**Kick-off: wearable soft finger extensions**

Hand-research groups want to study how people grasp with longer fingers. We will make a set of five soft extensions that lengthen the thumb and fingers of the wearer's own right hand. We expect to sell 100 sets a year, each made to measure. It is a middle-priced product: cost matters, but fit comes first.

**Use**
- Each digit grows by 90 to 130 mm. The added length feels soft all over.
- Carry 100 g with a pinch of 1.2 N, on anything from a 5 mm card wallet to a 70 mm foam ball. No tip may give more than 10 mm under that pinch.
- Survive a person's full strength: 8.5 N on a finger's pad, 17 N on the thumb's. Also 4 N sideways at a tip, and 5 N along an extension without coming off.
- End joints still bend 60 degrees.
- The whole set weighs under 260 g.
- It goes on and off with the other hand, without tools.
- Used indoors on bare, sweaty skin. Steady pressure on a fingertip stays under 4 kPa, and the fit tolerates half a millimetre of change.

**The reference hand, mm**

| Digit | Fingertip width x depth | End joint to fingertip | Bone behind end joint |
|---|---|---|---|
| Index, middle | 16 x 13.4 | 22.5 | 23 |
| Ring | 15 x 12.6 | 22.5 | 22 |
| Little | 14 x 11.8 | 20.5 | 19 |
| Thumb | 19 x 15 | 24.5 | 24 |

End joints are 0.6 thicker than the fingertip, the joints behind them 1.8. Index, middle and ring finger sit about 22 apart. The wrist is 57 x 40, 163 in girth; allow 10 either way.

**Means**

We are a small workshop with machining, sheet-metal work, sewing, several kinds of 3D printing, casting of resins and rubbers, and the usual outside moulders, platers and catalogue suppliers.

## Design

**1. What a long finger does to a short fingertip**

I take x = 0 where the soft body begins, 8.5 mm ahead of the fingertip, and put the pinch on the pad, 100 mm out on a finger and 89 mm on the thumb. The root then sees 1.2 x 100 = 120 N mm in normal use, 8.5 x 100 = 850 N mm at full strength, and 17 x 89 = 1,510 N mm on the thumb. All of that must reach a fingertip about 22 mm long. This lever decides the layout.

**2. The wearer's muscles drive it**

A motor or air supply in each finger would let the tips curl. But five solid silicone bodies of this size already weigh about 196 g (four of 33.5 cm³ and one of 36.6 cm³, at 1.15 g/cm³). That leaves 64 g for everything else. The wearer can supply the torque: a working pinch asks 1.2 x 190 = 228 N mm at the middle finger's knuckle. So the set is passive, with no wiring, and opening the hand lets go.

**3. Soft outside, springy inside**

- *Silicone alone* fails. With a modulus near 1 MPa, a 20 mm rod gives 1.2 x 100³ / (3 x 1 x 7,854) = 51 mm.
- *A 3 mm spring-steel rod* is strong enough (850 / 2.65 = 321 MPa), but it needs a separate anchor in whatever holds the finger.
- *A PA12 core* makes rod and finger cup in one piece, to measure.

The finger's rod tapers from 8 to 6.2 to 4.2 mm, so the strain is spread along it. At 8.5 N the worst section, 20 mm out, sees 680 / 39.6 = 17 MPa. A plain 6.2 mm rod would see 36 MPa at its root, and I want to stay under 20, from which PA12 should spring back. The thumb's rod is 9.8, 7.2 and 4.2 mm and reaches about 18 MPa at 17 N, but the notch at its collar's 1.5 mm fillet makes that some 18 x 1.3 = 23.

A slit foam sleeve fills the space between root and collar. It displaces about 8 cm³ of silicone on a finger, some 9 g. It is polyethylene, because sulphur in a rubber foam would stop the silicone's cure. The collar holds the sleeve and locks the silicone lengthways, and a buried fin stops it turning.

**4. A saddle on the next bone**

A thimble alone has 18.5 mm of fingertip to push on, so its two pressure centres are about 12 mm apart. At 8.5 N they would carry about 80 N each. I add a yoke that reaches back over the end joint and lies on the next bone. Now the finger's pad and the saddle share the load about 31 mm apart: 8.5 x 113 / 31 = 31 N on the saddle and 40 N on the pad. The little finger sees about 35 and 43 N, the thumb 51 and 68 N at its own 17 N.

A hinge with a stop would do the same, but it must line up with the wearer's joint, and its closing edges can nip skin. The saddle simply lifts off as the joint bends.

The yoke is a separate print on two stainless dowels, 2.5 x 20 mm (thumb 3 x 24). Half the saddle's load, 15.5 N, acts 18 mm behind the joint face: 15.5 x 18 / 1.53 = 182 MPa, and about the same on the little finger and the thumb. That is below the 240 MPa or so at which 303 yields. Epoxy only keeps the dowels in.

**5. Gripping without strangling**

A closed nylon ring would fit one finger size only. The core has a hood over the nail and a short scoop under the end of the pad; the sides stay free rubber. The sleeve is silicone of 10 Shore A, with an oval bore as deep as the fingertip and 1 mm narrower, and a free wall of 0.9 mm. I estimate 1.5 kPa on the index finger's skin, and 0.3 to 2.7 on a finger half a millimetre smaller or larger. The rim slants 9 degrees to clear the crease under the joint.

**6. Air out, then suction**

A sealed sleeve traps air as the finger goes in. A hollow M3 screw with a 10 mm ball head opens a vent: two turns out lets air pass, and screwed home its head squeezes a rubber boss from 2 to 1.5 mm and seals it. Suction then helps to hold the extension on. Bare metal would stand out hard beside the fingertip, so the outer 2 mm of the ball are a silicone cap; only the head's 1 mm foot, which presses on the boss, is left uncovered.

**7. Tethers to the wrist**

An elastic cord runs through two eyes on each yoke and back to a cuff. It keeps the saddle down and catches an extension that is pulled off. A stiff cord would go slack or stop the hand closing. The four finger cords end in knots behind a notched plate under a cloth patch, the thumb's behind a small eye. The cuff is 36 mm wide and its ends lie 16 mm apart on the reference wrist; a tab on hook tape bridges the gap.

**8. Processes for 100 sets, each to measure**

- *Cores, yokes, plate, eye:* PA12 powder printing, which needs no tooling for a new hand. Cores and yokes lie flat, so layers run along rod and prongs. Their holes are drilled afterwards.
- *Bodies and sockets:* cast silicone in two pours. The body's mould closes on a narrow land of the core, a peg locates the core and a 1.6 mm pin centres the rod's end. The socket's mandrel keeps the duct open, and its mould closes on the hood's bare flanks.
- *Knobs:* turned 6061-T6; the teal and blue ones are anodised, the silver ones left bare. Each head is primed and its cap cast on in clear silicone, so that the colour shows.
- *Cuff, tab, hook tape, patch:* laser-cut cloth, sewn.
- *Bought:* dowels, M3 inserts, foam tube, elastic cord, and silicone cord for plugs.

**Making one extension**

1. Print and drill core and yoke.
2. Spring the sleeve on the rod and melt in the insert.
3. Cast the body, prime the cup and cast the socket.
4. Glue the plug into the dome and fit the knob with its cap.
5. Epoxy the dowels into the hood, then the yoke onto them.

**Strap, cords and wear**

1. Sew tape, tab, plate, patch and eye to the flat cuff.
2. Thread the cords and tie their stoppers to the wearer's length.
3. Close the cuff, open the knobs two turns, push each finger under its saddle into the socket, and screw the knobs home.

Cords and knobs can be replaced. A torn socket costs the whole extension.

**Check against the brief**

- *Added length 90 to 130 mm:* met, 118.5 on fingers, 108.5 on the thumb.
- *100 g at 1.2 N:* to be tested. With friction of 0.8, two faces hold 1.9 N against a weight of 1 N.
- *5 to 70 mm objects:* to be tested on the hand.
- *Give under 10 mm:* to be tested with straight end joints, missed with bent ones. The rod gives about 2 mm; flesh and liner bring my estimate to 6 to 7.5. With a joint bent, the flesh is held over 12 mm instead of 31, so its 4 mm grow to about 4 x (31 / 12)² = 27: the yoke must bear on the next bone there too.
- *8.5 and 17 N:* met in the dowels with straight end joints, 182 MPa against 240; missed in the thumb's rod, which needs a larger fillet or more thickness at its collar, while the fingers' rods must be worked out with their fillets; missed with bent joints, for which hood and scoop aren't sized. Hood and yoke are to be tested: I expect about 22 MPa in one small spot of the thumb's hood, over my 20, so it needs more nylon there. With the joint bent, hood and scoop carry the load alone, so hard pinches must be made straight. No wearer will always keep to that: both must be sized for the bent joint too, on the little finger, whose pressure centres are only some 11 mm apart, at 8.5 x 112 / 11 = 87 N on the hood and 95 N on the scoop, on the other fingers at a little less, and on the thumb at 17 x 102 / 13 = 133 N on the hood and 150 N on the scoop. Comfort at 68 N on the thumb's pad, and at 150 N with its joint bent, is to be tested.
- *4 N sideways:* met in the rod, at 8 MPa; the hold on the finger is to be tested.
- *5 N pull:* to be tested. I count on 1.5 N from the cord, 0.6 from friction and 2.9 from suction, which is 17 kPa on the index and 23 on the little finger. On a finger half a millimetre smaller, the 0.9 mm sleeve wall leaves only 0.1 N of friction, so suction must then hold 3.4 N, or 20 and 27 kPa. On an open hand the cord is nearly slack, which leaves suction up to 4.9 N, or 29 and 39 kPa; the seal must be laid out for that.
- *End joints to 60 degrees:* to be tested; laid out for 70, the thumb for 80. A fully bent thumb uses nearly all its cord's stretch, 2.45 of 2.5 times its length, so that cord must be stretchier.
- *Under 260 g:* met by estimate, 211 g. The thumb's extension is the heaviest, at about 43 g.
- *Under 4 kPa, with half a millimetre of change:* missed on the fingertip's blunt end, else to be tested. In a grasp the cord's 1.5 N, less 0.6 of friction, press there with 0.9 N / 176 mm² = 5.1 kPa on the index and 0.9 / 135 = 6.7 on the little finger, so the cords must be softer. On a finger that much larger, a free wall of 1.5 mm would press with an estimated 4.5 on the index and, with a girth of 41 mm against 47, 4.5 x (47 / 41)² = 5.9 on the little finger. The sleeve's 0.9 mm brings that to 4.5 x 0.9 / 1.5 = 2.7 and 5.9 x 0.9 / 1.5 = 3.5 kPa, though it will tear sooner, first at its eased rim, which is 0.5 mm thick. The rubber's stiffness is my guess, so pressure and seal are to be tested half a millimetre either way.
- *Wrist 10 mm either way:* met, 147 to 190 mm.
- *Other hand, no tools:* to be tested; there are five knobs to turn.
- *Soft added length:* met on the body, where silicone covers the rod throughout; missed on the 8.5 mm next to the fingertip, where at most 0.6 mm of rubber lies on nylon. The knob there has its cap, but the thimble needs thicker rubber on slimmer nylon, whose strength has to be worked out.
- *Sweaty skin:* to be tested. The socket's soft grade tears easily.
- *Fingers 22 mm apart:* missed by 0.5 mm between the index finger's knob and the middle finger's hood when parallel, else to be tested. With 0.6 mm of rubber on each of the hood's flanks, sockets would be 22.6 mm wide and miss by 0.6. So the flanks are bare nylon beside the fingertip: 22.6 - 1.2 = 21.4 mm, which leaves 0.6 between parallel hoods. At 22 mm, neighbours can still touch when parallel, knob to hood, the little finger needs its spread, and bodies touch in a full fist. The index finger's knob lies beside the middle finger's hood: from the ball's centre to that of the hood's rounded shoulder is 7.8 mm, and ball, shoulder and rubber need 5 + 2.7 + 0.6 = 8.3. The knobs must lean 30 degrees toward the little finger instead of 35, which makes it 9.0 mm. Where the hood needs more nylon for strength, it may grow only upward. The socket's bond along the flanks is to be tested.
- *Middle price:* not costed. Before release I must cost a set, with the socket moulds and mandrels that each hand needs.

The model that follows still lacks six changes: hood and scoop sized for the bent joint, a yoke that bears there too, the softer thimble, the knobs' smaller lean, the stronger thumb rod, and the softer, stretchier cords. Each answers a point of your brief, so the set can't be released until all six are in and proven.

design.py (build123d, millimetres) builds the pieces and their assembly, and ends with product, the parts list, where each made piece names the folder of its shop programs. Its other words: bodies: what moves as one, the first standing still; joins: how the copies of a body hold; joints: a tree, each at 0 in the pose drawn; stops: copies that meet at the end of a range; cables: drawn only; order: each copy with the way it comes from, and how far; show: about six seconds of the product at work; stands: false if it is held, hung or bolted down; mounted: what a wall, door or bench holds; prop: only held or worked on; limbs: a latch, tab or flap that bends as part of its piece; yearly: how many are made in a year; spec: the ratings, loads, sizes and flows of such a product; drives: what moves each axis; tools: tool points with their payload. Part 1 of 2:

FILE: design.py
"""Wearable soft finger extensions: five silicone fingers on nylon cores, kept on a right hand by yokes, cords and a cuff."""

import math
from collections import namedtuple

from build123d import *


# Digits and forearm have X toward the tip, Y toward the thumb's side and Z toward the back of the hand.

# Extension; x = 0 where socket and body meet
FINGER_R, FINGER_LENGTH = 10, 110
THUMB_R, THUMB_LENGTH = 11, 100
STRIPE_WIDTH = 4.5
ROD_SHORT, ROD_TIP_D, ROD_WAIST = 10, 4.2, 0.6  # it ends this far short of the tip, and its two tapers meet at this share of its length
FOAM_START, FOAM_SHORT, FOAM_GRIP = 6, 31, 0.1
FOAM_GAPE = 55  # degrees that its slit opens halfway along the rod
COLLAR_D, COLLAR_THICK, COLLAR_SQUEEZE = 10, 3, 0.2
FIN_LENGTH, FIN_THICK, FIN_COVER, ROOT_FILLET, COLLAR_FILLET = 9, 3, 3, 4.5, 1.5
PILOT_D, PILOT_DEPTH, PLUG_D = 1.6, 3, 1.5  # the mould's pin centres the rod's end, and a plug closes its hole in the dome
FINGER_FLEXURE, THUMB_FLEXURE = 9, 8  # degrees that a body gives either way and springs back

# What carries the pinch: 8.5 N on a finger, 17 N on the thumb that opposes them. The rod across its root and waist, and its sleeve's free bore and wall;
# how far the socket stands proud of the body, the hood's back above the thimble, and the finger's axis below the extension's;
# the yoke's two dowels: their size, their depth in the hood, and their place beside and above the extension's axis
Beam = namedtuple("Beam", "root waist foam_bore foam_wall step rise drop dowel dowel_length dowel_depth dowel_y dowel_z")
FINGER_BEAM = Beam(8, 6.2, 5, 4, 0.5, 0.5, 1.3, 2.5, 20, 10, 8, 6.4)
THUMB_BEAM = Beam(9.8, 7.2, 6, 4.5, 1, 1.1, 2, 3, 24, 12, 10, 6.4)

# Core, socket and yoke are made to the wearer's measure, digit by digit; index and middle finger are alike. After the body's sizes:
# the bare fingertip's width and depth, from the body back to the end joint, and the length of the bone behind that joint
Digit = namedtuple("Digit", "r length beam tip depth pivot bone")
FINGER = Digit(FINGER_R, FINGER_LENGTH, FINGER_BEAM, 16, 13.4, 31, 23)
RING = Digit(FINGER_R, FINGER_LENGTH, FINGER_BEAM, 15, 12.6, 31, 22)
LITTLE = Digit(FINGER_R, FINGER_LENGTH, FINGER_BEAM, 14, 11.8, 29, 19)
THUMB = Digit(THUMB_R, THUMB_LENGTH, THUMB_BEAM, 19, 15, 33, 24)

# Socket: a clear sleeve that hangs from the core's pale hood over the nail; a short scoop lies under the end of the pad
SOCKET_GRIP, SOCKET_WALL = 1, 0.9  # the oval bore is as deep as the bare fingertip and this much narrower
LINER, SCOOP_THICK, COVER = 0.8, 1.2, 0.6  # through the scoop from inside out: rubber, nylon, rubber
RIM_AHEAD, RIM_SLANT, RIM_HIGH = 4, 9, 3  # the rim lies this far ahead of the end joint, and slants so many degrees to clear the crease under it, from this high above the fingertip
SEAT_BACK, SEAT_CORNER = 8.5, 5
MOUTH_EASE, RIM_R = 0.4, 0.2
LAND_UNDER, LAND_LENGTH, LAND_CHAMFER = 1.1, 1.2, 1  # the body's mould closes on the thimble here, this much under the body's radius
HOOD_LOW = 3  # its edges start this high above the finger's axis
FLANK_PROUD = 0.15  # its bare flanks stand this much out of the socket's rubber, whose mould closes on them
FLARE_START, FLARE_PAST = 4, 0.4  # the hood flares from just inside the thimble to just beyond its shoulders
OPENING_FRONT, OPENING_CORNER = 9.5, 4  # between hood and scoop
SCOOP_END, SCOOP_CORNER, SCOOP_LIP, SCOOP_ROOT = 18, 2, 1, 3  # its end stands this much above the bore's bottom, its root this much below the finger's axis
PEG_D, PEG_DEPTH = 3, 3  # a seat under the thimble for the mould's peg
DUCT_D, DUCT_LAND_D, VENT_D = 2.2, 3.8, 1.5

# Knob: a vent screw, M3 x 0.5 in a heat-set insert
KNOB_BACK, KNOB_ANGLE = 4.5, 35
KNOB_D, KNOB_HEIGHT = 10, 7.5  # over its soft cap
CAP_WALL, CAP_LIFT = 2, 1  # the cap's edge lies this high above the head's foot
NECK_D, NECK_LENGTH, NECK_HOLE = 4.5, 2.3, 4.7
THREAD_D, THREAD_PITCH, THREAD_LENGTH = 3, 0.5, 5
RELIEF_D, RELIEF_LENGTH, TIP_CHAMFER = 2.3, 1.2, 0.4
BLEED_D, BLEED_DEPTH, BLEED_POINT = 1, 6.8, 118
INSERT_D, INSERT_LENGTH, INSERT_SUNK = 4, 5, 0.8  # the size of its hole, which its knurl melts into
BOSS_D, BOSS_HEIGHT = 8.6, 2  # above the thimble

FLOOR = LINER - SEAT_BACK  # of the core's cup
DUCT_LENGTH = DUCT_D / 2 - KNOB_BACK - FLOOR

# Yoke; x = 0 on the end joint's axis
DOWEL_PLAY, DOWEL_ROOM, DOWEL_WALL, LEAD_IN = 0.1, 0.3, 1.4, 0.3  # for the epoxy, across and at each end
PRONG_CLEAR, WINDOW_R = 0.3, 2  # from the bare joint
SADDLE_FRONT, SADDLE_SHORT = 8, 3  # it ends this far short of the next joint
SADDLE_SKIRT, SADDLE_WALL, SADDLE_EASE = 1.5, 2.2, 0.5  # its sides end this high above the bone's axis
YOKE_CORNER, SKIN_EDGE = 2, 0.5
FLANGE_THICK, FLANGE_HEIGHT = 1.6, 2.4
LUG_ANGLE, LUG_D, LUG_THICK, LUG_BACK = 32, 4.4, 2.4, 2.7
CORD_D, CORD_HOLE, CORD_BEND = 1.5, 2, 5
KNOT_D, STOPPER_D, KNOT_LENGTH = 4, 5.5, 3.4
FINGER_TAIL, THUMB_TAIL = 7, 15

# Wrist strap; x = 0 at the wrist joint
WRIST_WIDTH, WRIST_DEPTH, WRIST_R = 57, 40, 18  # the cuff has the same girth from front to back and is cut as a straight strip
CUFF_FRONT, CUFF_WIDTH, CUFF_THICK, CUFF_CORNER = -2, 36, 3, 3
CUFF_OPEN = 45  # degrees of the wrist's corner that lie bare between its ends, which the tab bridges
TAB_WIDTH, TAB_THICK, TAB_LIFT, TAB_CORNER = 22, 2, 9, 8
TAB_WRAP, TAB_ROOT = 12, 30  # degrees round the cuff's corners at the free and at the sewn end
TAB_DIP_R = 8  # where it bends down off the hook tape
HOOK_THICK, HOOK_INSET, HOOK_SHORT = 1, 1, 6  # it ends so many degrees short of the cuff's end
POCKET_FRONT, POCKET_LENGTH, POCKET_THICK = CUFF_FRONT - 1, 26, 1
POCKET_SLOPE, POCKET_SEAM, POCKET_BEND = 44, 10, 4
PLATE_THICK, RIB_HEIGHT, RIB_WIDTH, CHANNEL_WIDTH = 1.2, 2.2, 2.7, 3.6
RAIL_THICK, RAIL_HEIGHT = 2.5, 5
EYE_D, EYE_HOLE = 6, 3.6
EYE_PAD_LENGTH, EYE_PAD_WIDTH, EYE_PAD_THICK, STITCH_D = 10, 7, 1, 1.2

SIDE_FLAT, BACK_FLAT = WRIST_DEPTH - 2 * WRIST_R, WRIST_WIDTH - 2 * WRIST_R
CUFF_R, CUFF_BACK = WRIST_R + CUFF_THICK, CUFF_FRONT - CUFF_WIDTH
CUFF_TOP = WRIST_DEPTH / 2 + CUFF_THICK
CHANNEL_PITCH = CHANNEL_WIDTH + RIB_WIDTH
PLATE_WIDTH = 4 * CHANNEL_PITCH + RIB_WIDTH

# The wearer's hand and the ball: props
FOREARM_LENGTH = 118
WRIST_AT = (0, 0, 88.6)
ARM_RISE, ARM_TURN, ARM_ROLL = 37, 12, -24
WRIST_BEND, WRIST_TILT = -45, -1
CUFF_SQUEEZE, CARTILAGE = 0.1, 1.5
KNUCKLE_R, THENAR_R, THENAR_LENGTH = 10, 13, 32
JOINT_MORE, BONE_MORE = 0.6, 1.8  # by this much the end joint and the joint behind it are thicker than the fingertip
TIP_START = 2.5  # ahead of the end joint
FINGERS = {  # knuckle in the palm, first bone's length; roll, spread, and the bend of knuckle and middle joint; the end joints lie straight, on their stops
    "index": ((48, 27, 6), 30, -1, 12, 44, 22.5),
    "middle": ((65, 5, 7), 36, 3, 4, 52, 21.5),
    "ring": ((58, -18, 4), 36, 7, -6, 53, 22.5),
    "little": ((41, -28, -4), 31, 11, -17, 59, 14.5),
}
DIGIT = {"index": FINGER, "middle": FINGER, "ring": RING, "little": LITTLE, "thumb": THUMB}
CORD_LEAN = {"index": 0, "middle": 0, "ring": 0, "little": 22}  # where each cord passes its knuckle
CORD_LIFT = {"index": 14.5, "middle": 12.5, "ring": 12.5, "little": 16.5}
THUMB_AT, THUMB_LIFT, THUMB_SWEEP, THUMB_ROLL, THUMB_KNUCKLE = (21, 18, -6), 83, 12, -143, 7.5
PALM_ROWS = [  # how far the section still faces along the forearm, x, y from and to, z from and to, and its roll toward the little finger
    (1, -1.5, -28, 28, -19, 19, 0),
    (0.55, 8, -32, 28, -17, 16, 2),
    (0.15, 19, -38, 29, -15.5, 13, 6),
    (0, 32, -42, 33, -17.5, 13, 11),
    (0, 44, -37, 33, -13, 14, 10),
    (0, 55, -25, 23, -6, 15, 5),
    (0, 63, -13, 10, 1, 12, 3),
]
BALL_AT, BALL_LEAN, BALL_LENGTH, BALL_D = (-130, -98, 107.5), -35, 79, 61  # its height is from the wrist
BALL_AWAY = 110

ON_Z, UNDER_Z = (Align.CENTER, Align.CENTER, Align.MIN), (Align.CENTER, Align.CENTER, Align.MAX)


def polar(radius, angle):
    return Vector(radius * math.cos(math.radians(angle)), radius * math.sin(math.radians(angle)))


def knob_place(height):
    """On the knob's axis, that far from the extension's, with Z outward."""
    return Pos(X=-KNOB_BACK) * Rot(X=KNOB_ANGLE) * Pos(Z=height)


def land_radius(digit):
    return digit.r - LAND_UNDER


def thimble_radius(digit):
    return digit.r + digit.beam.step - COVER


def insert_top(digit):
    return thimble_radius(digit) - INSERT_SUNK


def rim_x(digit):
    return RIM_AHEAD - digit.pivot


def mouth_plane(digit):
    """Through the sleeve's slanted rim, with Z toward the tip."""
    slant = polar(1, RIM_SLANT)
    return Plane((rim_x(digit), 0, digit.depth / 2 + RIM_HIGH - digit.beam.drop), z_dir=(slant.X, 0, slant.Y))


def rod_end(digit):
    return digit.length - ROD_SHORT


def rod_waist(digit):
    return ROD_WAIST * (rod_end(digit) - ROD_TIP_D / 2)


def rod_radius(digit, x):
    beam, waist = digit.beam, rod_waist(digit)
    end, across = (0, beam.root) if x < waist else (rod_end(digit) - ROD_TIP_D / 2, ROD_TIP_D)
    return (beam.waist + (across - beam.waist) * (x - waist) / (end - waist)) / 2


def bone_radius(digit, back):
    """Of the wearer's bone under the yoke, that far behind the end joint; it thickens from the saddle's front to its back."""
    share = min(max(back - SADDLE_FRONT, 0) / (saddle_back(digit) - SADDLE_FRONT), 1)
    return (digit.tip + JOINT_MORE + (BONE_MORE - JOINT_MORE) * share) / 2


def saddle_back(digit):
    return digit.bone - SADDLE_SHORT


def shoulder_radius(digit):
    """Of the hood's shoulders, about the dowels."""
    return (digit.beam.dowel + DOWEL_PLAY) / 2 + DOWEL_WALL


def crown(digit):
    """The arch of the hood's back, from shoulder to shoulder: the height of its centre above the extension's axis, and its radius."""
    top, shoulder = thimble_radius(digit) + digit.beam.rise, shoulder_radius(digit)
    rise = top - shoulder - digit.beam.dowel_z
    radius = (digit.beam.dowel_y ** 2 + rise ** 2) / (2 * rise) + shoulder
    return top - radius, radius


def dowel_place(digit, side):
    """On the dowel's axis at the socket's rim, with Z toward the tip."""
    return Pos(rim_x(digit), side * digit.beam.dowel_y, digit.beam.dowel_z) * Rot(Y=90)


def prong_place(digit, side):
    """The same point on the yoke, with Z toward the wrist."""
    return Pos(digit.pivot, 0, digit.beam.drop) * dowel_place(digit, side) * Rot(X=180)


def peg_place(digit):
    """At the mouth of the peg's seat, with Z inward."""
    return Pos(-KNOB_BACK, 0, -thimble_radius(digit))


def hood_edge(digit):
    """The height of the hood's lower edges at the rim."""
    return digit.beam.dowel_z - shoulder_radius(digit)


def yoke_radius(digit, back):
    """Of the yoke's outside about the bone, that far behind the end joint; it narrows from behind the dowels to the round saddle."""
    beam = digit.beam
    start = beam.dowel_length - beam.dowel_depth - RIM_AHEAD
    front = math.hypot(beam.dowel_y, beam.dowel_z + beam.drop) + shoulder_radius(digit) + FLARE_PAST
    rear = bone_radius(digit, saddle_back(digit)) + SADDLE_WALL
    return front + (rear - front) * (back - start) / (saddle_back(digit) - start)


def cord_radius(digit):
    """How far from the bone's axis the cord crosses the yoke."""
    return yoke_radius(digit, saddle_back(digit) - LUG_BACK - CORD_HOLE / 4) + CORD_HOLE / 2


def lug_place(digit, side):
    """In the eye of the yoke's lug on that side, with Y through it and Z outward."""
    return Pos(X=LUG_BACK - saddle_back(digit)) * Rot(X=side * LUG_ANGLE) * Pos(Z=cord_radius(digit))


# ---------------------------------------------------------------- extension


def oval(digit, narrower, more):
    """The fingertip's shape from the socket's rim to its blunt end, that much narrower, and grown all round by more."""
    rim = rim_x(digit)
    with BuildPart() as part:
        with BuildSketch(Plane.YZ.offset(rim)):
            with Locations((0, -digit.beam.drop)):
                SlotOverall(digit.tip - narrower + 2 * more, digit.depth + 2 * more)
        extrude(amount=more - SEAT_BACK - rim)
        fillet(part.faces().sort_by(Axis.X)[-1].edges(), SEAT_CORNER + more)
    return part.part


def arch(digit, more, low, rear, front):
    """A bar with the section of the hood's back and shoulders, grown by more, down to low."""
    centre, radius = crown(digit)
    dowel, shoulder = Vector(digit.beam.dowel_y, digit.beam.dowel_z), shoulder_radius(digit) + more
    flank = dowel.X + shoulder
    meet = dowel + (dowel - Vector(0, centre)).normalized() * shoulder
    with BuildPart() as part:
        with BuildSketch(Plane.YZ.offset(rear)):
            with BuildLine():
                Polyline((-flank, dowel.Y), (-flank, low), (flank, low), (flank, dowel.Y))
                RadiusArc(meet, (flank, dowel.Y), shoulder)
                RadiusArc((-meet.X, meet.Y), meet, radius + more)
                RadiusArc((-flank, dowel.Y), (-meet.X, meet.Y), shoulder)
            make_face()
        extrude(amount=front - rear)
    return part.part


def cup(digit, more):
    """The outside of thimble, hood and scoop, grown by more. Hood and scoop make no ring: the sides and the rear of the pad are open."""
    beam, rim, r = digit.beam, rim_x(digit), thimble_radius(digit) + more
    shoulders = math.hypot(beam.dowel_y, beam.dowel_z) + shoulder_radius(digit) + more + FLARE_PAST
    lip = SCOOP_LIP - beam.drop - digit.depth / 2
    hood, scoop = arch(digit, more, -beam.drop - more, rim, -FLARE_START), oval(digit, 0, LINER + SCOOP_THICK + more)
    with BuildPart() as part:
        # Hood, which flares from the thimble to its shoulders
        with BuildSketch():
            Polygon((rim, 0), (-FLARE_START, 0), (-FLARE_START, r - FLARE_PAST), (rim + beam.dowel_depth - 2, shoulders), (rim, shoulders), align=None)
        revolve(axis=Axis.X)
        add(hood, mode=Mode.INTERSECT)
        with BuildSketch(Plane.YZ):
            Circle(r)
        extrude(amount=rim)
        add(scoop)
        # The opening between hood and scoop
        with BuildSketch(Plane.XZ) as side:
            brow, chin, heel = (-OPENING_FRONT, HOOD_LOW - beam.drop), (-OPENING_FRONT, -beam.drop - SCOOP_ROOT), (-SCOOP_END, lip)
            Polygon((rim - 2, hood_edge(digit)), (rim - 2, -2 * r), (-SCOOP_END, -2 * r), heel, chin, brow, (rim + 2, hood_edge(digit)), align=None)
            for corner, radius in ((brow, OPENING_CORNER), (chin, SCOOP_ROOT), (heel, SCOOP_CORNER)):
                fillet(side.vertices().sort_by_distance(corner)[0], radius)
            if more:
                offset(amount=-more)
        extrude(amount=2 * r, both=True, mode=Mode.SUBTRACT)
    return part.part


def frame(digit):
    """A rod, tapered so that the pinch strains it evenly, on a thimble with a hood over the nail and a scoop under the end of the pad."""
    r, length, beam = digit.r, digit.length, digit.beam
    land, thimble = land_radius(digit), thimble_radius(digit)
    nose = rod_end(digit) - ROD_TIP_D / 2
    collar = length - FOAM_SHORT + COLLAR_THICK / 2 - COLLAR_SQUEEZE
    outside, inside = cup(digit, 0), oval(digit, 0, LINER)
    with BuildPart() as part:
        add(outside)
        add(inside, mode=Mode.SUBTRACT)
        # The land on which the body's mould closes
        with BuildSketch():
            Polygon((0, land), (0, r + beam.step), (-LAND_LENGTH - LAND_CHAMFER, r + beam.step), (-LAND_LENGTH - LAND_CHAMFER, thimble), (-LAND_LENGTH, land), align=None)
        revolve(axis=Axis.X, mode=Mode.SUBTRACT)
        # Rod, with a wide root and a collar ahead of the sleeve
        with BuildSketch(Plane.XZ) as profile:
            with BuildLine():
                Polyline((nose, ROD_TIP_D / 2), (rod_waist(digit), beam.waist / 2), (0, beam.root / 2), (0, land), (-LAND_LENGTH / 2, land),
                         (-LAND_LENGTH / 2, 0), (rod_end(digit), 0))
                RadiusArc((nose, ROD_TIP_D / 2), (rod_end(digit), 0), ROD_TIP_D / 2)
            make_face()
            fillet(profile.vertices().sort_by_distance((0, beam.root / 2))[0], ROOT_FILLET)
            with Locations((collar, 0)):
                Rectangle(COLLAR_THICK, COLLAR_D / 2, align=(Align.CENTER, Align.MIN))
            fillet(profile.vertices().sort_by_distance((collar, 0))[:2], COLLAR_FILLET)
        revolve(axis=Axis.X)
        # Fin, buried on the nail's side, which keeps the rubber from turning on the rod
        with BuildSketch():
            with Locations((nose - FIN_LENGTH / 2 - 1, 0)):
                SlotOverall(FIN_LENGTH, FIN_THICK)
        extrude(amount=r - FIN_COVER)
        # A flat round the air duct's mouth, for the mandrel's shoulder
        with BuildSketch(Plane.YZ.offset(FLOOR)):
            Circle(DUCT_LAND_D / 2)
        extrude(amount=-SEAT_CORNER, mode=Mode.SUBTRACT)
        # Seat of the body mould's peg; the socket's rubber then keys into it
        with Locations(peg_place(digit)):
            Cylinder(PEG_D / 2, 2 * PEG_DEPTH, mode=Mode.SUBTRACT)
    return part.part


def knob_seat(digit):
    """The room for the knob's neck, the insert, its melt and the screw's tip, and the vent below them."""
    with BuildPart() as part:
        with Locations(knob_place(insert_top(digit))):
            Cylinder(NECK_HOLE / 2, INSERT_SUNK + BOSS_HEIGHT, align=ON_Z)
            Cylinder(INSERT_D / 2, INSERT_LENGTH + 1, align=UNDER_Z)
            Cylinder(VENT_D / 2, insert_top(digit), align=UNDER_Z)
    return part.part


def duct():
    """The air's way from the socket's floor to the knob's vent."""
    with BuildPart() as part:
        with BuildSketch(Plane.YZ.offset(FLOOR)):
            Circle(DUCT_D / 2)
        extrude(amount=DUCT_LENGTH)
    return part.part


def dowel_hole(digit, depth):
    """From z = 0 upward, for that much of a dowel, with its lead-in."""
    radius, floor = (digit.beam.dowel + DOWEL_PLAY) / 2, depth + DOWEL_ROOM
    with BuildPart() as part:
        with BuildSketch(Plane.XZ):
            Polygon((0, 0), (radius + LEAD_IN, 0), (radius, LEAD_IN), (radius, floor), (0, floor), align=None)
        revolve(axis=Axis.Z)
    return part.part


def core(digit):
    """The frame with the holes that the moulds keep free of rubber."""
    blank, seat, air, hole = frame(digit), knob_seat(digit), duct(), dowel_hole(digit, digit.beam.dowel_depth)
    with BuildPart() as part:
        add(blank)
        add([seat, air], mode=Mode.SUBTRACT)
        with Locations(dowel_place(digit, 1), dowel_place(digit, -1)):
            add(hole, mode=Mode.SUBTRACT)
        with Locations(Plane.YZ.offset(rod_end(digit))):
            Hole(PILOT_D / 2, PILOT_DEPTH)
    return part.part


def sleeve(digit):
    """Slit foam tube between the rod's root and collar, which takes a sixth off the extension's weight. It keeps its wall as the rod spreads it,
    so it tapers like the rod, and the slit gapes toward the back. It is polyethylene: the sulphur in a rubber foam would stop the silicone's cure."""
    rod = [(x, rod_radius(digit, x)) for x in (FOAM_START, rod_waist(digit), digit.length - FOAM_SHORT)]
    with BuildPart() as part:
        with BuildSketch(Plane.XZ.rotated((FOAM_GAPE / 2, 0, 0))):
            Polygon(*((x, r - FOAM_GRIP) for x, r in rod), *((x, r + digit.beam.foam_wall) for x, r in reversed(rod)), align=None)
        revolve(axis=Axis.X, revolution_arc=360 - FOAM_GAPE)
    return part.part


def body(digit):
    """Off-white silicone, cast round the rod and its sleeve, with the hole that the mould's pin leaves in the dome. The rods of all four fingers are alike."""
    stiffener, filler = frame(digit), sleeve(digit)
    with BuildPart() as part:
        add(body_outside(digit))
        add(filler, mode=Mode.SUBTRACT)
        add(stiffener, mode=Mode.SUBTRACT)
        with Locations(Plane.YZ.offset(digit.length)):
            Hole(PILOT_D / 2, ROD_SHORT + PILOT_DEPTH)
    return part.part


def body_outside(digit):
    """The body's outside: a round rod with a full dome, and a narrow flat along its back that makes the pale stripe."""
    r, length = digit.r, digit.length
    with BuildPart() as part:
        with BuildSketch():
            with BuildLine():
                Polyline((length, 0), (0, 0), (0, r), (length - r, r))
                RadiusArc((length - r, r), (length, 0), r)
            make_face()
        revolve(axis=Axis.X)
        split(bisect_by=Plane.XY.offset(math.sqrt(r ** 2 - (STRIPE_WIDTH / 2) ** 2)), keep=Keep.BOTTOM)
    return part.part


def socket_outside(digit):
    """The socket's outside: a thin sleeve, the cover over the core's cup, and the boss on which the knob seals."""
    cover, wall = cup(digit, COVER), oval(digit, SOCKET_GRIP, SOCKET_WALL)
    with BuildPart() as part:
        add(wall)
        split(bisect_by=mouth_plane(digit))
        fillet(part.faces().sort_by(Axis.X)[0].edges(), RIM_R)
        add(cover)
        # The hood's flanks stay bare, to leave room for the neighbouring fingers
        Box(2 * digit.length, 2 * (digit.beam.dowel_y + shoulder_radius(digit) - FLANK_PROUD), 4 * digit.r, mode=Mode.INTERSECT)
        with Locations(knob_place(0)):
            Cylinder(BOSS_D / 2, thimble_radius(digit) + BOSS_HEIGHT, align=ON_Z)
    return part.part


def socket_room(digit):
    """What the mandrel leaves: an oval bore with an eased mouth and a blunt floor, and the vent from it into the core's duct."""
    bore, mouth = oval(digit, SOCKET_GRIP, 0), oval(digit, SOCKET_GRIP, MOUTH_EASE)
    with BuildPart() as part:
        add(mouth)
        split(bisect_by=mouth_plane(digit).offset(2 * MOUTH_EASE), keep=Keep.BOTTOM)
        chamfer(part.faces().sort_by(Axis.X)[-1].edges(), 1.5 * MOUTH_EASE)
        add(bore)
        with BuildSketch(Plane.YZ.offset(FLOOR)):
            Circle(DUCT_LAND_D / 2)
        extrude(amount=-SEAT_CORNER)
    return part.part


def socket(digit):
    """Translucent skin-contact silicone of 10 Shore A, a second pour over the primed cup and against the body's end. Two thirds of its girth
    are free rubber, so it seals on the fingertip with 1.5 kPa, and with 0.3 to 2.7 on one that is half a millimetre smaller or larger."""
    stiffener, outside, room, seat = frame(digit), socket_outside(digit), socket_room(digit), knob_seat(digit)
    with BuildPart() as part:
        add(outside)
        add(room, mode=Mode.SUBTRACT)
        add(stiffener, mode=Mode.SUBTRACT)
        add(seat, mode=Mode.SUBTRACT)
    return part.part


def yoke(digit):
    """A saddle on two prongs, dowelled to the hood as its tail. With the finger straight it lies on the back of the next bone, so that a pinch
    bears on saddle and pad, some 30 apart; it lifts off as the end joint bends. Nothing hard shuts on anything but the finger's broad back."""
    r, beam, back, lift = digit.r, digit.beam, saddle_back(digit), digit.beam.drop
    joint, window, rear = bone_radius(digit, 0) + PRONG_CLEAR, beam.dowel_y - shoulder_radius(digit), yoke_radius(digit, back)
    bar, hole = Pos(Z=lift) * arch(digit, 0, -r, -back, RIM_AHEAD), dowel_hole(digit, beam.dowel_length - beam.dowel_depth)
    with BuildPart() as part:
        # Saddle, tapered like the bone and eased at both ends; it runs out into the section of the hood
        with BuildSketch():
            Polygon((RIM_AHEAD, joint), (-SADDLE_FRONT, joint), (-SADDLE_FRONT - 1, bone_radius(digit, SADDLE_FRONT + 1)), (1 - back, bone_radius(digit, back - 1)),
                    (-back, bone_radius(digit, back) + SADDLE_EASE), (-back, rear), (RIM_AHEAD, yoke_radius(digit, -RIM_AHEAD)), align=None)
        revolve(axis=Axis.X)
        add(bar, mode=Mode.INTERSECT)
        # A wedge from the side, which leaves the flanks of the joint bare; its edges are rounded toward the skin
        with BuildSketch(Plane.XZ) as side:
            Polygon((-back, SADDLE_SKIRT), (RIM_AHEAD, hood_edge(digit) + lift), (RIM_AHEAD, 2 * r), (-back, 2 * r), align=None)
            fillet(side.vertices().sort_by_distance((-back, SADDLE_SKIRT))[0], YOKE_CORNER)
        extrude(amount=2 * r, both=True, mode=Mode.INTERSECT)
        lips = part.faces().filter_by(GeomType.PLANE).sort_by(Axis.Z)[:2].edges().filter_by(lambda edge: edge.bounding_box().size.X > SKIN_EDGE)
        fillet([edge for edge in lips if math.hypot(edge.center().Y, edge.center().Z) < joint + SADDLE_EASE], SKIN_EDGE)
        # Window over the joint, between the prongs
        with BuildSketch():
            with Locations((-SADDLE_FRONT, 0)):
                RectangleRounded(2 * r, 2 * window, WINDOW_R, align=(Align.MIN, Align.CENTER))
        extrude(amount=2 * r, mode=Mode.SUBTRACT)
        with Locations(prong_place(digit, 1), prong_place(digit, -1)):
            add(hole, mode=Mode.SUBTRACT)
        # Flange, and two lugs for the cord
        with BuildSketch(Plane.YZ.offset(-back)):
            Circle(rear + FLANGE_HEIGHT)
            Circle(rear - 1, mode=Mode.SUBTRACT)
            Polygon((0, 0), polar(2 * rear, 90 - LUG_ANGLE), polar(2 * rear, 90 + LUG_ANGLE), align=None, mode=Mode.INTERSECT)
        extrude(amount=FLANGE_THICK)
        for sign in (1, -1):
            with BuildSketch(Plane(lug_place(digit, sign) * Rot(X=90))):
                RectangleRounded(2 * LUG_BACK, LUG_D, LUG_D / 2 - 0.2)
                Circle(CORD_HOLE / 2, mode=Mode.SUBTRACT)
            extrude(amount=LUG_THICK / 2, both=True)
    return part.part


def dowel(beam):
    with BuildPart() as part:
        Cylinder(beam.dowel / 2, beam.dowel_length, align=ON_Z)
        chamfer(part.edges().filter_by(GeomType.CIRCLE), beam.dowel / 10)
    return part.part


def make_finger_dowel():
    return dowel(FINGER_BEAM)


def make_thumb_dowel():
    return dowel(THUMB_BEAM)


def make_tip_plug():
    """Closes the hole that the mould's pin leaves in the dome."""
    with BuildPart() as part:
        Cylinder(PLUG_D / 2, ROD_SHORT + PILOT_DEPTH, align=UNDER_Z)
    return part.part


def make_finger_core():
    return core(FINGER)


def make_ring_core():
    return core(RING)


def make_little_core():
    return core(LITTLE)


def make_thumb_core():
    return core(THUMB)


def make_finger_sleeve():
    return sleeve(FINGER)


def make_thumb_sleeve():
    return sleeve(THUMB)


def make_finger_body():
    return body(FINGER)


def make_thumb_body():
    return body(THUMB)


def make_finger_socket():
    return socket(FINGER)


def make_ring_socket():
    return socket(RING)


def make_little_socket():
    return socket(LITTLE)


def make_thumb_socket():
    return socket(THUMB)


def make_finger_yoke():
    return yoke(FINGER)


def make_ring_yoke():
    return yoke(RING)


def make_little_yoke():
    return yoke(LITTLE)


def make_thumb_yoke():
    return yoke(THUMB)


KNOB_CENTRE = NECK_LENGTH + KNOB_HEIGHT - KNOB_D / 2
KNOB_FOOT_R = math.sqrt((KNOB_D / 2) ** 2 - (KNOB_CENTRE - NECK_LENGTH) ** 2)
STUD_R, CAP_EDGE = KNOB_D / 2 - CAP_WALL, NECK_LENGTH + CAP_LIFT  # the metal ball inside the cap, and the height of the cap's edge
STUD_FOOT_R, CAP_FOOT_R = (math.sqrt(r ** 2 - (KNOB_CENTRE - CAP_EDGE) ** 2) for r in (STUD_R, KNOB_D / 2))


def make_knob():
    """Ball-headed vent screw. Two turns out, it lets air pass as the finger goes in or out; home on the insert, its head squeezes the
    socket's boss by a quarter, which locks it and seals the socket, so that suction helps to hold the extension on."""
    bleed_end = BLEED_DEPTH - THREAD_LENGTH
    point = BLEED_D / 2 / math.tan(math.radians(BLEED_POINT / 2))
    with BuildPart() as part:
        with BuildSketch(Plane.XZ):
            with BuildLine():
                top, waist = (0, KNOB_CENTRE + STUD_R), (STUD_FOOT_R, CAP_EDGE)
                Polyline(top, (0, bleed_end), (BLEED_D / 2, bleed_end - point), (BLEED_D / 2, -THREAD_LENGTH),
                         (THREAD_D / 2 - TIP_CHAMFER, -THREAD_LENGTH), (THREAD_D / 2, TIP_CHAMFER - THREAD_LENGTH),
                         (THREAD_D / 2, -RELIEF_LENGTH), (RELIEF_D / 2, -RELIEF_LENGTH), (RELIEF_D / 2, 0), (NECK_D / 2, 0),
                         (NECK_D / 2, NECK_LENGTH), (KNOB_FOOT_R, NECK_LENGTH), (CAP_FOOT_R, CAP_EDGE), waist)
                ThreePointArc(waist, (STUD_R, KNOB_CENTRE), top)
            make_face()
        revolve(axis=Axis.Z)
        with BuildSketch(Plane.XZ):
            with Locations((0, NECK_LENGTH / 2)):
                Circle(BLEED_D / 2)
        extrude(amount=NECK_D, both=True, mode=Mode.SUBTRACT)
    return part.part


def make_knob_cap():
    """Clear silicone, cast on the knob's primed head; it reaches past the ball's middle, so it also grips."""
    with BuildPart() as part:
        with BuildSketch(Plane.XZ):
            with BuildLine():
                inner, outer = (0, KNOB_CENTRE + STUD_R), (0, KNOB_CENTRE + KNOB_D / 2)
                ThreePointArc(inner, (STUD_R, KNOB_CENTRE), (STUD_FOOT_R, CAP_EDGE))
                Line((STUD_FOOT_R, CAP_EDGE), (CAP_FOOT_R, CAP_EDGE))
                ThreePointArc((CAP_FOOT_R, CAP_EDGE), (KNOB_D / 2, KNOB_CENTRE), outer)
                Line(outer, inner)
            make_face()
        revolve(axis=Axis.Z)
    return part.part


def make_insert():
    with BuildPart() as part:
        with BuildSketch():
            Circle(INSERT_D / 2)
            Circle(THREAD_D / 2, mode=Mode.SUBTRACT)
        extrude(amount=-INSERT_LENGTH)
    return part.part


def knot(across, turn):
    """Three turns of that thickness round the cord, along X."""
    with BuildPart() as part:
        with BuildSketch():
            with Locations((0, (across - turn) / 2)), GridLocations((KNOT_LENGTH - turn) / 2, 1, 3, 1):
                Circle(turn / 2)
        revolve(axis=Axis.X)
    return part.part


def make_knot():
    """Closes a cord's loop at the yoke."""
    return knot(KNOT_D, (KNOT_D - CORD_D) / 2)


def make_stopper():
    """Tied in both strands at the cuff; where it is tied sets the cord's length."""
    return knot(STOPPER_D, CORD_D)


# ---------------------------------------------------------------- wrist strap


def on_wrist(radius, heading):
    """The point (y, z) of a layer round the wrist where it runs at that heading: 90 up the little finger's side, 0 across the back."""
    out = polar(radius, heading + 90)
    return out + Vector(math.copysign(BACK_FLAT / 2, out.X), math.copysign(SIDE_FLAT / 2, out.Y))


# A strip of cloth: start and heading of its inner face, its legs (flat, then bend and inside radius), thickness, rear edge, width,
# and the corner radius at its start and its end.
CUFF_WRAP = 90 - CUFF_OPEN
CUFF = dict(start=Vector(-WRIST_WIDTH / 2, SIDE_FLAT / 2 - 1), heading=90,
            legs=[(1, 90, WRIST_R), (BACK_FLAT, 90, WRIST_R), (SIDE_FLAT, 90, WRIST_R), (BACK_FLAT, CUFF_WRAP, WRIST_R), (1, 0, 0)],
            thick=CUFF_THICK, rear=CUFF_BACK, width=CUFF_WIDTH, corners=(CUFF_CORNER, CUFF_CORNER))

# Hook tape and tab start on the palm's side; the tab runs on over the cuff's gap and down to its sewn end.
TAB_HEADING, TAB_R = TAB_WRAP - 180, CUFF_R + HOOK_THICK
TAB_DIP = polar(TAB_R - TAB_DIP_R, CUFF_OPEN)
TAB_SLOPE = (TAB_R - TAB_DIP_R - TAB_DIP.X - HOOK_THICK) / math.sin(math.radians(CUFF_OPEN))
TAB_SPAN = SIDE_FLAT + TAB_DIP.Y - polar(TAB_SLOPE, CUFF_OPEN).X
TAB = dict(start=on_wrist(TAB_R, TAB_HEADING) - polar(TAB_LIFT, TAB_HEADING), heading=TAB_HEADING,
           legs=[(TAB_LIFT, TAB_WRAP, TAB_R), (BACK_FLAT, CUFF_WRAP, TAB_R), (TAB_SLOPE, CUFF_OPEN, TAB_DIP_R), (TAB_SPAN, TAB_ROOT, CUFF_R), (1, 0, 0)],
           thick=TAB_THICK, rear=CUFF_BACK, width=TAB_WIDTH, corners=(TAB_CORNER, 1))
HOOK = dict(start=on_wrist(CUFF_R, TAB_HEADING) - polar(TAB_LIFT / 2, TAB_HEADING), heading=TAB_HEADING,
            legs=[(TAB_LIFT / 2, TAB_WRAP, CUFF_R), (BACK_FLAT, CUFF_WRAP - HOOK_SHORT, CUFF_R), (1, 0, 0)],
            thick=HOOK_THICK, rear=CUFF_BACK + HOOK_INSET, width=TAB_WIDTH - 2 * HOOK_INSET, corners=(4, 1))

POCKET_FOOT = on_wrist(CUFF_R, POCKET_SLOPE)
POCKET_SHOULDER = polar(POCKET_BEND, POCKET_SLOPE + 90)
POCKET_RISE = (CUFF_TOP + PLATE_THICK + RIB_HEIGHT - POCKET_BEND + POCKET_SHOULDER.Y - POCKET_FOOT.Y) / math.sin(math.radians(POCKET_SLOPE))
POCKET_ROOF = -2 * (POCKET_FOOT + polar(POCKET_RISE, POCKET_SLOPE) - POCKET_SHOULDER).X
POCKET_HEADING = POCKET_SLOPE + POCKET_SEAM
POCKET = dict(start=on_wrist(CUFF_R, POCKET_HEADING) - polar(0.5, POCKET_HEADING), heading=POCKET_HEADING,
              legs=[(0.5, POCKET_SEAM, CUFF_R), (POCKET_RISE, POCKET_SLOPE, POCKET_BEND), (POCKET_ROOF, POCKET_SLOPE, POCKET_BEND),
                    (POCKET_RISE, POCKET_SEAM, CUFF_R), (0.5, 0, 0)],
              thick=POCKET_THICK, rear=POCKET_FRONT - POCKET_LENGTH, width=POCKET_LENGTH, corners=(2, 2))


def strip(start, heading, legs, thick, rear, width, corners):
    with BuildPart() as part:
        with BuildSketch(Plane.YZ.offset(rear)):
            with BuildLine():
                ends = []
                for out in (0, thick):
                    at, course = start + polar(out, heading + 90), heading
                    ends.append(at)
                    for flat, bend, radius in legs:
                        at = Line(at, at + polar(flat, course)) @ 1
                        if bend:
                            at = JernArc(at, polar(1, course), radius + out, -bend) @ 1
                            course -= bend
                    ends.append(at)
                cuts = [Line(ends[k], ends[k + 2]) @ 0.5 for k in (0, 1)]
            make_face()
        extrude(amount=width, dir=(1, 0, 0))
        # Round corners, cut square to the cloth at each end
        for cut, toward, radius in zip(cuts, (heading, course + 180), corners):
            inward, normal = polar(1, toward), polar(1, toward + 90)
            with BuildSketch(Plane((rear + width / 2, cut.X, cut.Y), (0, inward.X, inward.Y), (0, normal.X, normal.Y))):
                Rectangle(2 * radius, width + 2)
                RectangleRounded(4 * radius, width, radius, align=(Align.MIN, Align.CENTER), mode=Mode.SUBTRACT)
                with Locations((-radius / 2 - 0.4, 0)):
                    Rectangle(radius, width + 2, mode=Mode.SUBTRACT)
            extrude(amount=thick, both=True, mode=Mode.SUBTRACT)
    return part.part


def make_cuff():
    """Padded cloth. Its ends meet on a wrist of 147 girth, and on one of 190 the tab still laps 20."""
    return strip(**CUFF)


def make_tab():
    """Sewn to the cuff at one end; its inside is soft loop pile, which may lie on the skin."""
    return strip(**TAB)


def make_hook_tape():
    """Sewn on the cuff under the tab's free end, with its hooks away from the skin."""
    return strip(**HOOK)


def make_pocket_patch():
    """Sewn to the back of the cuff along both sides, over the anchor plate; it keeps the cords in their channels."""
    return strip(**POCKET)


def make_anchor_plate():
    """Four channels for the fingers' cords, whose stoppers pull on a notched rail; x = 0 at the pocket's rear edge."""
    top = PLATE_THICK + RIB_HEIGHT
    with BuildPart() as part:
        with BuildSketch(Plane.XZ) as side:
            Polygon((-RAIL_THICK, 0), (POCKET_LENGTH, 0), (POCKET_LENGTH, top), (0, top), (0, RAIL_HEIGHT), (-RAIL_THICK, RAIL_HEIGHT), align=None)
            fillet([*side.vertices().group_by(Axis.Y)[-1], side.vertices().sort_by_distance((POCKET_LENGTH, top))[0]], 0.8)
        extrude(amount=PLATE_WIDTH / 2, both=True)
        with Locations((0, 0, PLATE_THICK)), GridLocations(1, CHANNEL_PITCH, 1, 4):
            Box(3 * POCKET_LENGTH, CHANNEL_WIDTH, RAIL_HEIGHT, align=ON_Z, mode=Mode.SUBTRACT)
        # Holes for the stitches that carry the cords' pull into the cuff
        with Locations((POCKET_LENGTH / 2, 0, PLATE_THICK)), GridLocations(POCKET_LENGTH / 4, CHANNEL_PITCH, 4, 4):
            Hole(STITCH_D / 2)
    return part.part


EYE_HEIGHT = EYE_PAD_THICK + EYE_HOLE / 2 + 0.1


def make_thumb_eye():
    """A bridge for the thumb's cord on a pad that is sewn to the cuff; x = 0 at its front."""
    with BuildPart() as part:
        with BuildSketch():
            with Locations((-EYE_PAD_LENGTH / 2, 0)):
                RectangleRounded(EYE_PAD_LENGTH, EYE_PAD_WIDTH, 2)
            with Locations((-EYE_PAD_LENGTH * 0.65, 0)), GridLocations(3, 3.6, 2, 2):
                Circle(STITCH_D / 2, mode=Mode.SUBTRACT)
        extrude(amount=EYE_PAD_THICK)
        with BuildSketch(Plane.YZ.offset(-0.5)):
            Rectangle(EYE_D, EYE_HEIGHT, align=(Align.CENTER, Align.MIN))
            with Locations((0, EYE_HEIGHT)):
                Circle(EYE_D / 2)
                Circle(EYE_HOLE / 2, mode=Mode.SUBTRACT)
            split(bisect_by=Plane.XZ, keep=Keep.BOTTOM)
        extrude(amount=-RAIL_THICK)
    return part.part


# ---------------------------------------------------------------- the wearer's hand and the ball (props)

ARM = Pos(WRIST_AT) * Rot(Y=ARM_RISE) * Rot(Z=180 + ARM_TURN) * Rot(X=90 + ARM_ROLL)
CARPUS = ARM * Rot(Y=WRIST_BEND)
PALM = CARPUS * Rot(Z=WRIST_TILT)


def finger_frames(at, length, roll, spread, knuckle, middle):
    """In the palm: knuckle, first bone, middle bone."""
    root = Pos(at) * Rot(X=roll) * Rot(Z=spread)
    first = root * Rot(Y=knuckle)
    return root, first, first * Pos(X=length) * Rot(Y=middle)


def thumb_frames():
    root = Pos(THUMB_AT) * Rot(Y=THUMB_LIFT)
    first = root * Rot(Z=THUMB_SWEEP) * Rot(X=THUMB_ROLL)
    return root, first, first * Pos(X=THENAR_LENGTH) * Rot(Y=THUMB_KNUCKLE)


IN_PALM = {**{name: finger_frames(*sizes) for name, sizes in FINGERS.items()}, "thumb": thumb_frames()}
ROOT, FIRST, SECOND = ({name: PALM * frames[k] for name, frames in IN_PALM.items()} for k in range(3))
TIP = {name: SECOND[name] * Pos(X=digit.bone) for name, digit in DIGIT.items()}  # the end joint: fingertip and yoke have their origin here
EXTENSION = {name: TIP[name] * Pos(digit.pivot, 0, digit.beam.drop) for name, digit in DIGIT.items()}
RADIUS = {name: digit.r for name, digit in DIGIT.items()}
LENGTH = {name: digit.length for name, digit in DIGIT.items()}
FLEXURE = {name: THUMB_FLEXURE if name == "thumb" else FINGER_FLEXURE for name in TIP}
HEAD_R = {name: bone_radius(digit, digit.bone) for name, digit in DIGIT.items()}


def wrist_ball(more=0):
    with BuildPart() as part:
        with BuildSketch():
            Ellipse(WRIST_R + more, WRIST_WIDTH / 2 - 3 + more)
            split(bisect_by=Plane.YZ)
        revolve(axis=Axis.Y)
    return part.part


def make_carpus():
    """The pad between forearm and palm."""
    with BuildPart() as part:
        add(wrist_ball(CARTILAGE))
        split(bisect_by=Plane.YZ.offset(2 - WRIST_R), keep=Keep.BOTTOM)
        add(wrist_ball(), mode=Mode.SUBTRACT)
    return part.part


def make_forearm():
    with BuildPart() as part:
        with BuildSketch(Plane.YZ.offset(CUFF_BACK)) as wrist:
            RectangleRounded(WRIST_WIDTH + 2 * CUFF_SQUEEZE, WRIST_DEPTH + 2 * CUFF_SQUEEZE, WRIST_R + CUFF_SQUEEZE)
        with BuildSketch(Plane.YZ.offset(-FOREARM_LENGTH)):
            with Locations((8, 4)):
                RectangleRounded(WRIST_WIDTH + 8, WRIST_DEPTH + 16, WRIST_R + 8)
        loft()
        extrude(wrist.sketch, amount=CUFF_WIDTH, dir=(1, 0, 0))
        add(Rot(Y=WRIST_BEND) * wrist_ball(CARTILAGE - 0.3), mode=Mode.SUBTRACT)
    return part.part


def make_palm():
    with BuildPart() as part:
        for straight, x, y0, y1, z0, z1, roll in PALM_ROWS:
            with BuildSketch(Plane(Rot(Z=-straight * WRIST_TILT) * Rot(Y=-straight * WRIST_BEND) * Plane.YZ.offset(x).location)):
                with Locations(((y0 + y1) / 2, (z0 + z1) / 2)):
                    RectangleRounded(y1 - y0, z1 - z0, 0.47 * (z1 - z0), rotation=roll)
        loft()
        add(Rot(Z=-WRIST_TILT) * wrist_ball())
        for name, (_, first, _) in IN_PALM.items():
            r = THENAR_R if name == "thumb" else KNUCKLE_R
            with Locations(first * Rot(Y=90)):
                Sphere(r, mode=Mode.SUBTRACT)
                Cone(r - 0.3, HEAD_R[name], THENAR_LENGTH, align=ON_Z, mode=Mode.SUBTRACT)
    return part.part


def make_knuckle():
    with BuildPart() as part:
        Sphere(KNUCKLE_R, rotation=(0, 90, 0))
    return part.part


def bone(cup, waist, length, head):
    """From a cup on the joint before it, through the radii of its waist, to the round head of the next joint."""
    rim = polar(cup, 75)
    with BuildPart() as part:
        with BuildSketch():
            with BuildLine():
                RadiusArc(rim, (cup, 0), cup)
                Line((cup, 0), (length + head, 0))
                RadiusArc((length, head), (length + head, 0), head)
                Polyline(rim, *waist, (length, head))
            make_face()
        revolve(axis=Axis.X)
    return part.part


def first_bone(name):
    return bone(KNUCKLE_R, [], FINGERS[name][1], HEAD_R[name])


def end_joint_radius(digit):
    """It runs out into the oval fingertip at the socket's rim."""
    return math.hypot((digit.depth + JOINT_MORE) / 2, RIM_AHEAD)


def second_bone(digit):
    """The bone that carries a yoke."""
    cup = bone_radius(digit, digit.bone)
    return bone(cup, [(SADDLE_SHORT, cup), (digit.bone - SADDLE_FRONT, bone_radius(digit, SADDLE_FRONT))], digit.bone, end_joint_radius(digit))


def fingertip(digit):
    """Oval, at its bare size; the socket's free sides stretch where it is wider than the bore."""
    tip = Pos(digit.pivot, 0, digit.beam.drop) * oval(digit, 0, 0)
    with BuildPart() as part:
        add(tip)
        extrude(part.faces().sort_by(Axis.X)[0], amount=RIM_AHEAD - TIP_START)
        Sphere(end_joint_radius(digit), rotation=(0, 90, 0), mode=Mode.SUBTRACT)
    return part.part


def make_index_bone():
    return first_bone("index")


def make_middle_bone():
    return first_bone("middle")


def make_ring_bone():
    return first_bone("ring")


def make_little_bone():
    return first_bone("little")


def make_second_bone():
    return second_bone(FINGER)


def make_ring_second_bone():
    return second_bone(RING)


def make_little_second_bone():
    return second_bone(LITTLE)


def make_thumb_bone():
    return second_bone(THUMB)


def make_fingertip():
    return fingertip(FINGER)


def make_ring_tip():
    return fingertip(RING)


def make_little_tip():
    return fingertip(LITTLE)


def make_thumb_tip():
    return fingertip(THUMB)


def make_thumb_saddle():
    with BuildPart() as part:
        Sphere(THENAR_R, rotation=(0, 90, 0))
    return part.part


def make_thenar():
    return bone(THENAR_R, [], THENAR_LENGTH, HEAD_R["thumb"])


def make_ball():
    with BuildPart() as part:
        with BuildSketch():
            Ellipse(BALL_LENGTH / 2, BALL_D / 2)
            split(bisect_by=Plane.XZ)
        revolve(axis=Axis.X)
    return part.part

# ---------------------------------------------------------------- assembly

BALL = Pos(BALL_AT) * Pos(Z=WRIST_AT[2]) * Rot(Y=BALL_LEAN)
PLATE = ARM * Pos(POCKET["rear"], 0, CUFF_TOP)
EYE = ARM * Pos(CUFF_FRONT, WRIST_WIDTH / 2 + CUFF_THICK, 0) * Rot(X=-90)
KNOB = {name: EXTENSION[name] * knob_place(insert_top(DIGIT[name])) for name in TIP}
CHANNEL = {name: PLATE * Pos(0, (1.5 - k) * CHANNEL_PITCH, PLATE_THICK + RIB_HEIGHT / 2) for k, name in enumerate(FINGERS)}
CHANNEL["thumb"] = EYE * Pos(-0.5, 0, EYE_HEIGHT)
STOPPER = {name: CHANNEL[name] * Pos(-RAIL_THICK - KNOT_LENGTH / 2, 0, 0.6) for name in TIP}
LUG = {(name, side): TIP[name] * lug_place(digit, side) for name, digit in DIGIT.items() for side in (1, -1)}
YOKE_KNOT = {name: LUG[name, 1] * Pos(0, -(LUG_THICK + KNOT_LENGTH) / 2 - 0.1, 0.9) * Rot(Z=-90) for name in TIP}
DOWELS = {name: [EXTENSION[name] * dowel_place(digit, side) * Pos(Z=digit.beam.dowel_depth - digit.beam.dowel_length) for side in (1, -1)]
          for name, digit in DIGIT.items()}
ALIKE = ("index", "middle")

if __name__ == "__main__":
    finger_core, finger_body, finger_socket, finger_yoke = make_finger_core(), make_finger_body(), make_finger_socket(), make_finger_yoke()
    finger_sleeve, knob, insert, loop_knot, stopper = make_finger_sleeve(), make_knob(), make_insert(), make_knot(), make_stopper()
    finger_dowel, thumb_dowel, tip_plug, knob_cap = make_finger_dowel(), make_thumb_dowel(), make_tip_plug(), make_knob_cap()
    knuckle, middle_phalanx, tip = make_knuckle(), make_second_bone(), make_fingertip()
    assembly = Compound(children=[
        *[EXTENSION[name] * finger_core for name in ALIKE],  # Finger core
        *[EXTENSION[name] * finger_sleeve for name in FINGERS],  # Finger sleeve
        *[EXTENSION[name] * finger_body for name in FINGERS],  # Finger body
        *[EXTENSION[name] * finger_socket for name in ALIKE],  # Finger socket
        *[TIP[name] * finger_yoke for name in ALIKE],  # Finger yoke
        EXTENSION["ring"] * make_ring_core(),  # Ring core-1
        EXTENSION["ring"] * make_ring_socket(),  # Ring socket-1
        TIP["ring"] * make_ring_yoke(),  # Ring yoke-1
        EXTENSION["little"] * make_little_core(),  # Little core-1
        EXTENSION["little"] * make_little_socket(),  # Little socket-1
        TIP["little"] * make_little_yoke(),  # Little yoke-1
        EXTENSION["thumb"] * make_thumb_core(),  # Thumb core-1
        EXTENSION["thumb"] * make_thumb_sleeve(),  # Thumb sleeve-1
        EXTENSION["thumb"] * make_thumb_body(),  # Thumb body-1
        EXTENSION["thumb"] * make_thumb_socket(),  # Thumb socket-1
        TIP["thumb"] * make_thumb_yoke(),  # Thumb yoke-1
        *[place * finger_dowel for name in FINGERS for place in DOWELS[name]],  # Finger dowel
        *[place * thumb_dowel for place in DOWELS["thumb"]],  # Thumb dowel
        *[EXTENSION[name] * Pos(X=LENGTH[name]) * Rot(Y=90) * tip_plug for name in TIP],  # Tip plug
        *[KNOB[name] * insert for name in TIP],  # Insert
        *[KNOB[name] * knob for name in ("index", "thumb")],  # Silver knob
        *[KNOB[name] * knob for name in ("middle", "ring")],  # Teal knob
        KNOB["little"] * knob,  # Blue knob-1
        *[KNOB[name] * knob_cap for name in TIP],  # Knob cap
        ARM * make_cuff(),  # Cuff-1
        ARM * make_hook_tape(),  # Hook tape-1
        ARM * make_tab(),  # Tab-1
        ARM * make_pocket_patch(),  # Pocket patch-1
        PLATE * make_anchor_plate(),  # Anchor plate-1
        EYE * make_thumb_eye(),  # Thumb eye-1
        *[place * loop_knot for place in YOKE_KNOT.values()],  # Knot
        *[place * stopper for place in STOPPER.values()],  # Stopper
        ARM * make_forearm(),  # Forearm-1
        CARPUS * make_carpus(),  # Carpus-1
        PALM * make_palm(),  # Palm-1
        *[ROOT[name] * knuckle for name in FINGERS],  # Knuckle
        FIRST["index"] * make_index_bone(),  # Index bone-1
        FIRST["middle"] * make_middle_bone(),  # Middle bone-1
        FIRST["ring"] * make_ring_bone(),  # Ring bone-1
        FIRST["little"] * make_little_bone(),  # Little bone-1
        *[SECOND[name] * middle_phalanx for name in ALIKE],  # Second bone
        SECOND["ring"] * make_ring_second_bone(),  # Ring second bone-1
        SECOND["little"] * make_little_second_bone(),  # Little second bone-1
        *[TIP[name] * tip for name in ALIKE],  # Fingertip
        TIP["ring"] * make_ring_tip(),  # Ring tip-1
        TIP["little"] * make_little_tip(),  # Little tip-1
        ROOT["thumb"] * make_thumb_saddle(),  # Thumb saddle-1
        FIRST["thumb"] * make_thenar(),  # Thenar-1
        SECOND["thumb"] * make_thumb_bone(),  # Thumb bone-1
        TIP["thumb"] * make_thumb_tip(),  # Thumb tip-1
        BALL * make_ball(),  # Ball-1
    ])


def point(place, x=0, y=0, z=0):
    return [round(v, 3) for v in (place * Pos(x, y, z)).position]


def way(place, x=0, y=0, z=0):
    return [round(v, 5) for v in ((place * Pos(x, y, z)).position - place.position).normalized()]


def copy(piece, name):
    """The copy of a core, sleeve, body, socket or yoke on that digit."""
    shared = ALIKE if piece in ("core", "socket", "yoke") else FINGERS
    return f"Finger {piece}-{NUMBER[name]}" if name in shared else f"{name.title()} {piece}-1"


NUMBER = {name: k for k, name in enumerate(TIP, 1)}
PINS = {name: [f"Finger dowel-{2 * NUMBER[name] - k}" for k in (1, 0)] for name in FINGERS} | {"thumb": ["Thumb dowel-1", "Thumb dowel-2"]}
PLUG = {name: f"Tip plug-{k}" for name, k in NUMBER.items()}
KNOBS = {"index": "Silver knob-1", "middle": "Teal knob-1", "ring": "Teal knob-2", "little": "Blue knob-1", "thumb": "Silver knob-2"}
FLESH = {name: [f"Knuckle-{NUMBER[name]}", f"{name.title()} bone-1",
                *([f"Second bone-{NUMBER[name]}", f"Fingertip-{NUMBER[name]}"] if name in ALIKE else [f"{name.title()} second bone-1", f"{name.title()} tip-1"])]
         for name in FINGERS}
FLESH["thumb"] = ["Thumb saddle-1", "Thenar-1", "Thumb bone-1", "Thumb tip-1"]
HAND = ["Forearm-1", "Carpus-1", "Palm-1", *(part for parts in FLESH.values() for part in parts)]
STRAP = ["Cuff-1", "Hook tape-1", "Tab-1", "Pocket patch-1", "Anchor plate-1", "Thumb eye-1"]

bodies = {"forearm": ["Forearm-1", *STRAP, *(f"Stopper-{k}" for k in NUMBER.values())], "carpus": ["Carpus-1"], "palm": ["Palm-1"], "ball": ["Ball-1"]}
joins = [
    ["Cuff-1", "Forearm-1", "clamp"],  # wrapped snug, and held shut by the tab on the hook tape
    *([piece, "Cuff-1", "sew"] for piece in STRAP[1:]),
]
for name, (root, first, second, end) in FLESH.items():
    bodies[f"{name} root"], bodies[f"{name} first"], bodies[f"{name} second"] = [root], [first], [second]
    bodies[f"{name} extension"] = [end, *(copy(piece, name) for piece in ("core", "sleeve", "body", "socket", "yoke")), *PINS[name], PLUG[name],
                                   f"Insert-{NUMBER[name]}", KNOBS[name], f"Knob cap-{NUMBER[name]}", f"Knot-{NUMBER[name]}"]
    joins += [
        [copy("body", name), copy("core", name), "overmould"],
        [PLUG[name], copy("body", name), "glue"],  # with a drop of the body's own mix
        [f"Insert-{NUMBER[name]}", copy("core", name), "press"],  # knurled, and melted in with a hot tip
        [f"Knob cap-{NUMBER[name]}", KNOBS[name], "overmould"],
        [copy("socket", name), copy("core", name), "overmould"],
        [copy("socket", name), end, "clamp"],  # the rubber bore is narrower than the fingertip along its whole length
        # The dowels bear the pinch on their holes' walls; the epoxy only keeps them in
        *([pin, copy(piece, name), "glue"] for pin in PINS[name] for piece in ("core", "yoke")),
    ]


def hinge(name, on, moves, place, axis, span, posed, after=None):
    """One of the wearer's joints; span is counted from the straight hand."""
    return {"name": name, "type": "hinge", "on": on, "moves": moves, "at": point(place), "axis": way(place, *axis),
            "range": [span[0] - posed, span[1] - posed], "holds_by": [bodies[on][0], bodies[moves][0]], **({"after": after} if after else {})}


ACROSS, THROUGH = (0, 1, 0), (0, 0, 1)
FINGERS_UP = {f"{name} knuckle": -sizes[4] for name, sizes in FINGERS.items()}
THUMB_ASIDE = {"thumb sweep": 30}
ROOM = {**THUMB_ASIDE, "ring spread": 2, "little spread": -3}
RING_DOWN = {"ring knuckle": 35, **THUMB_ASIDE}
joints = [
    hinge("wrist bend", "forearm", "carpus", ARM, ACROSS, (-60, 60), WRIST_BEND, {"thumb lift": -45, **THUMB_ASIDE}),
    hinge("wrist tilt", "carpus", "palm", PALM, THROUGH, (-30, 20), WRIST_TILT),
    hinge("thumb lift", "palm", "thumb root", ROOT["thumb"], ACROSS, (35, 85), THUMB_LIFT, {**FINGERS_UP, **THUMB_ASIDE}),
    hinge("thumb sweep", "thumb root", "thumb first", ROOT["thumb"], THROUGH, (-5, 45), THUMB_SWEEP),
    hinge("thumb knuckle", "thumb first", "thumb second", SECOND["thumb"], ACROSS, (0, 55), THUMB_KNUCKLE, FINGERS_UP),
    hinge("thumb end joint", "thumb second", "thumb extension", TIP["thumb"], ACROSS, (0, 80), 0, FINGERS_UP),
    # The ball is held only by the pinch, and is taken out past the tips
    {"name": "ball", "type": "slide", "on": "palm", "moves": "ball", "at": point(BALL), "axis": way(EXTENSION["middle"], 1), "range": [0, BALL_AWAY], "loose": True},
]
for name, (_, _, _, spread, knuckle_bend, middle_bend) in FINGERS.items():
    own = f"{name} knuckle"
    others_up = {joint: angle for joint, angle in FINGERS_UP.items() if joint != own}
    joints += [
        hinge(f"{name} spread", "palm", f"{name} root", ROOT[name], THROUGH, (-20, 20), spread, {own: -knuckle_bend, **(RING_DOWN if name == "little" else {})}),
        hinge(own, f"{name} root", f"{name} first", FIRST[name], ACROSS, (0, 90), knuckle_bend, {**others_up, **ROOM}),
        hinge(f"{name} second joint", f"{name} first", f"{name} second", SECOND[name], ACROSS, (0, 100), middle_bend, {**FINGERS_UP, **ROOM}),
        hinge(f"{name} end joint", f"{name} second", f"{name} extension", TIP[name], ACROSS, (0, 70), 0, {**FINGERS_UP, **ROOM}),
    ]

stops = [{"joint": f"{name} end joint", "at": 0, "between": [copy("yoke", name), FLESH[name][2]]} for name in TIP]
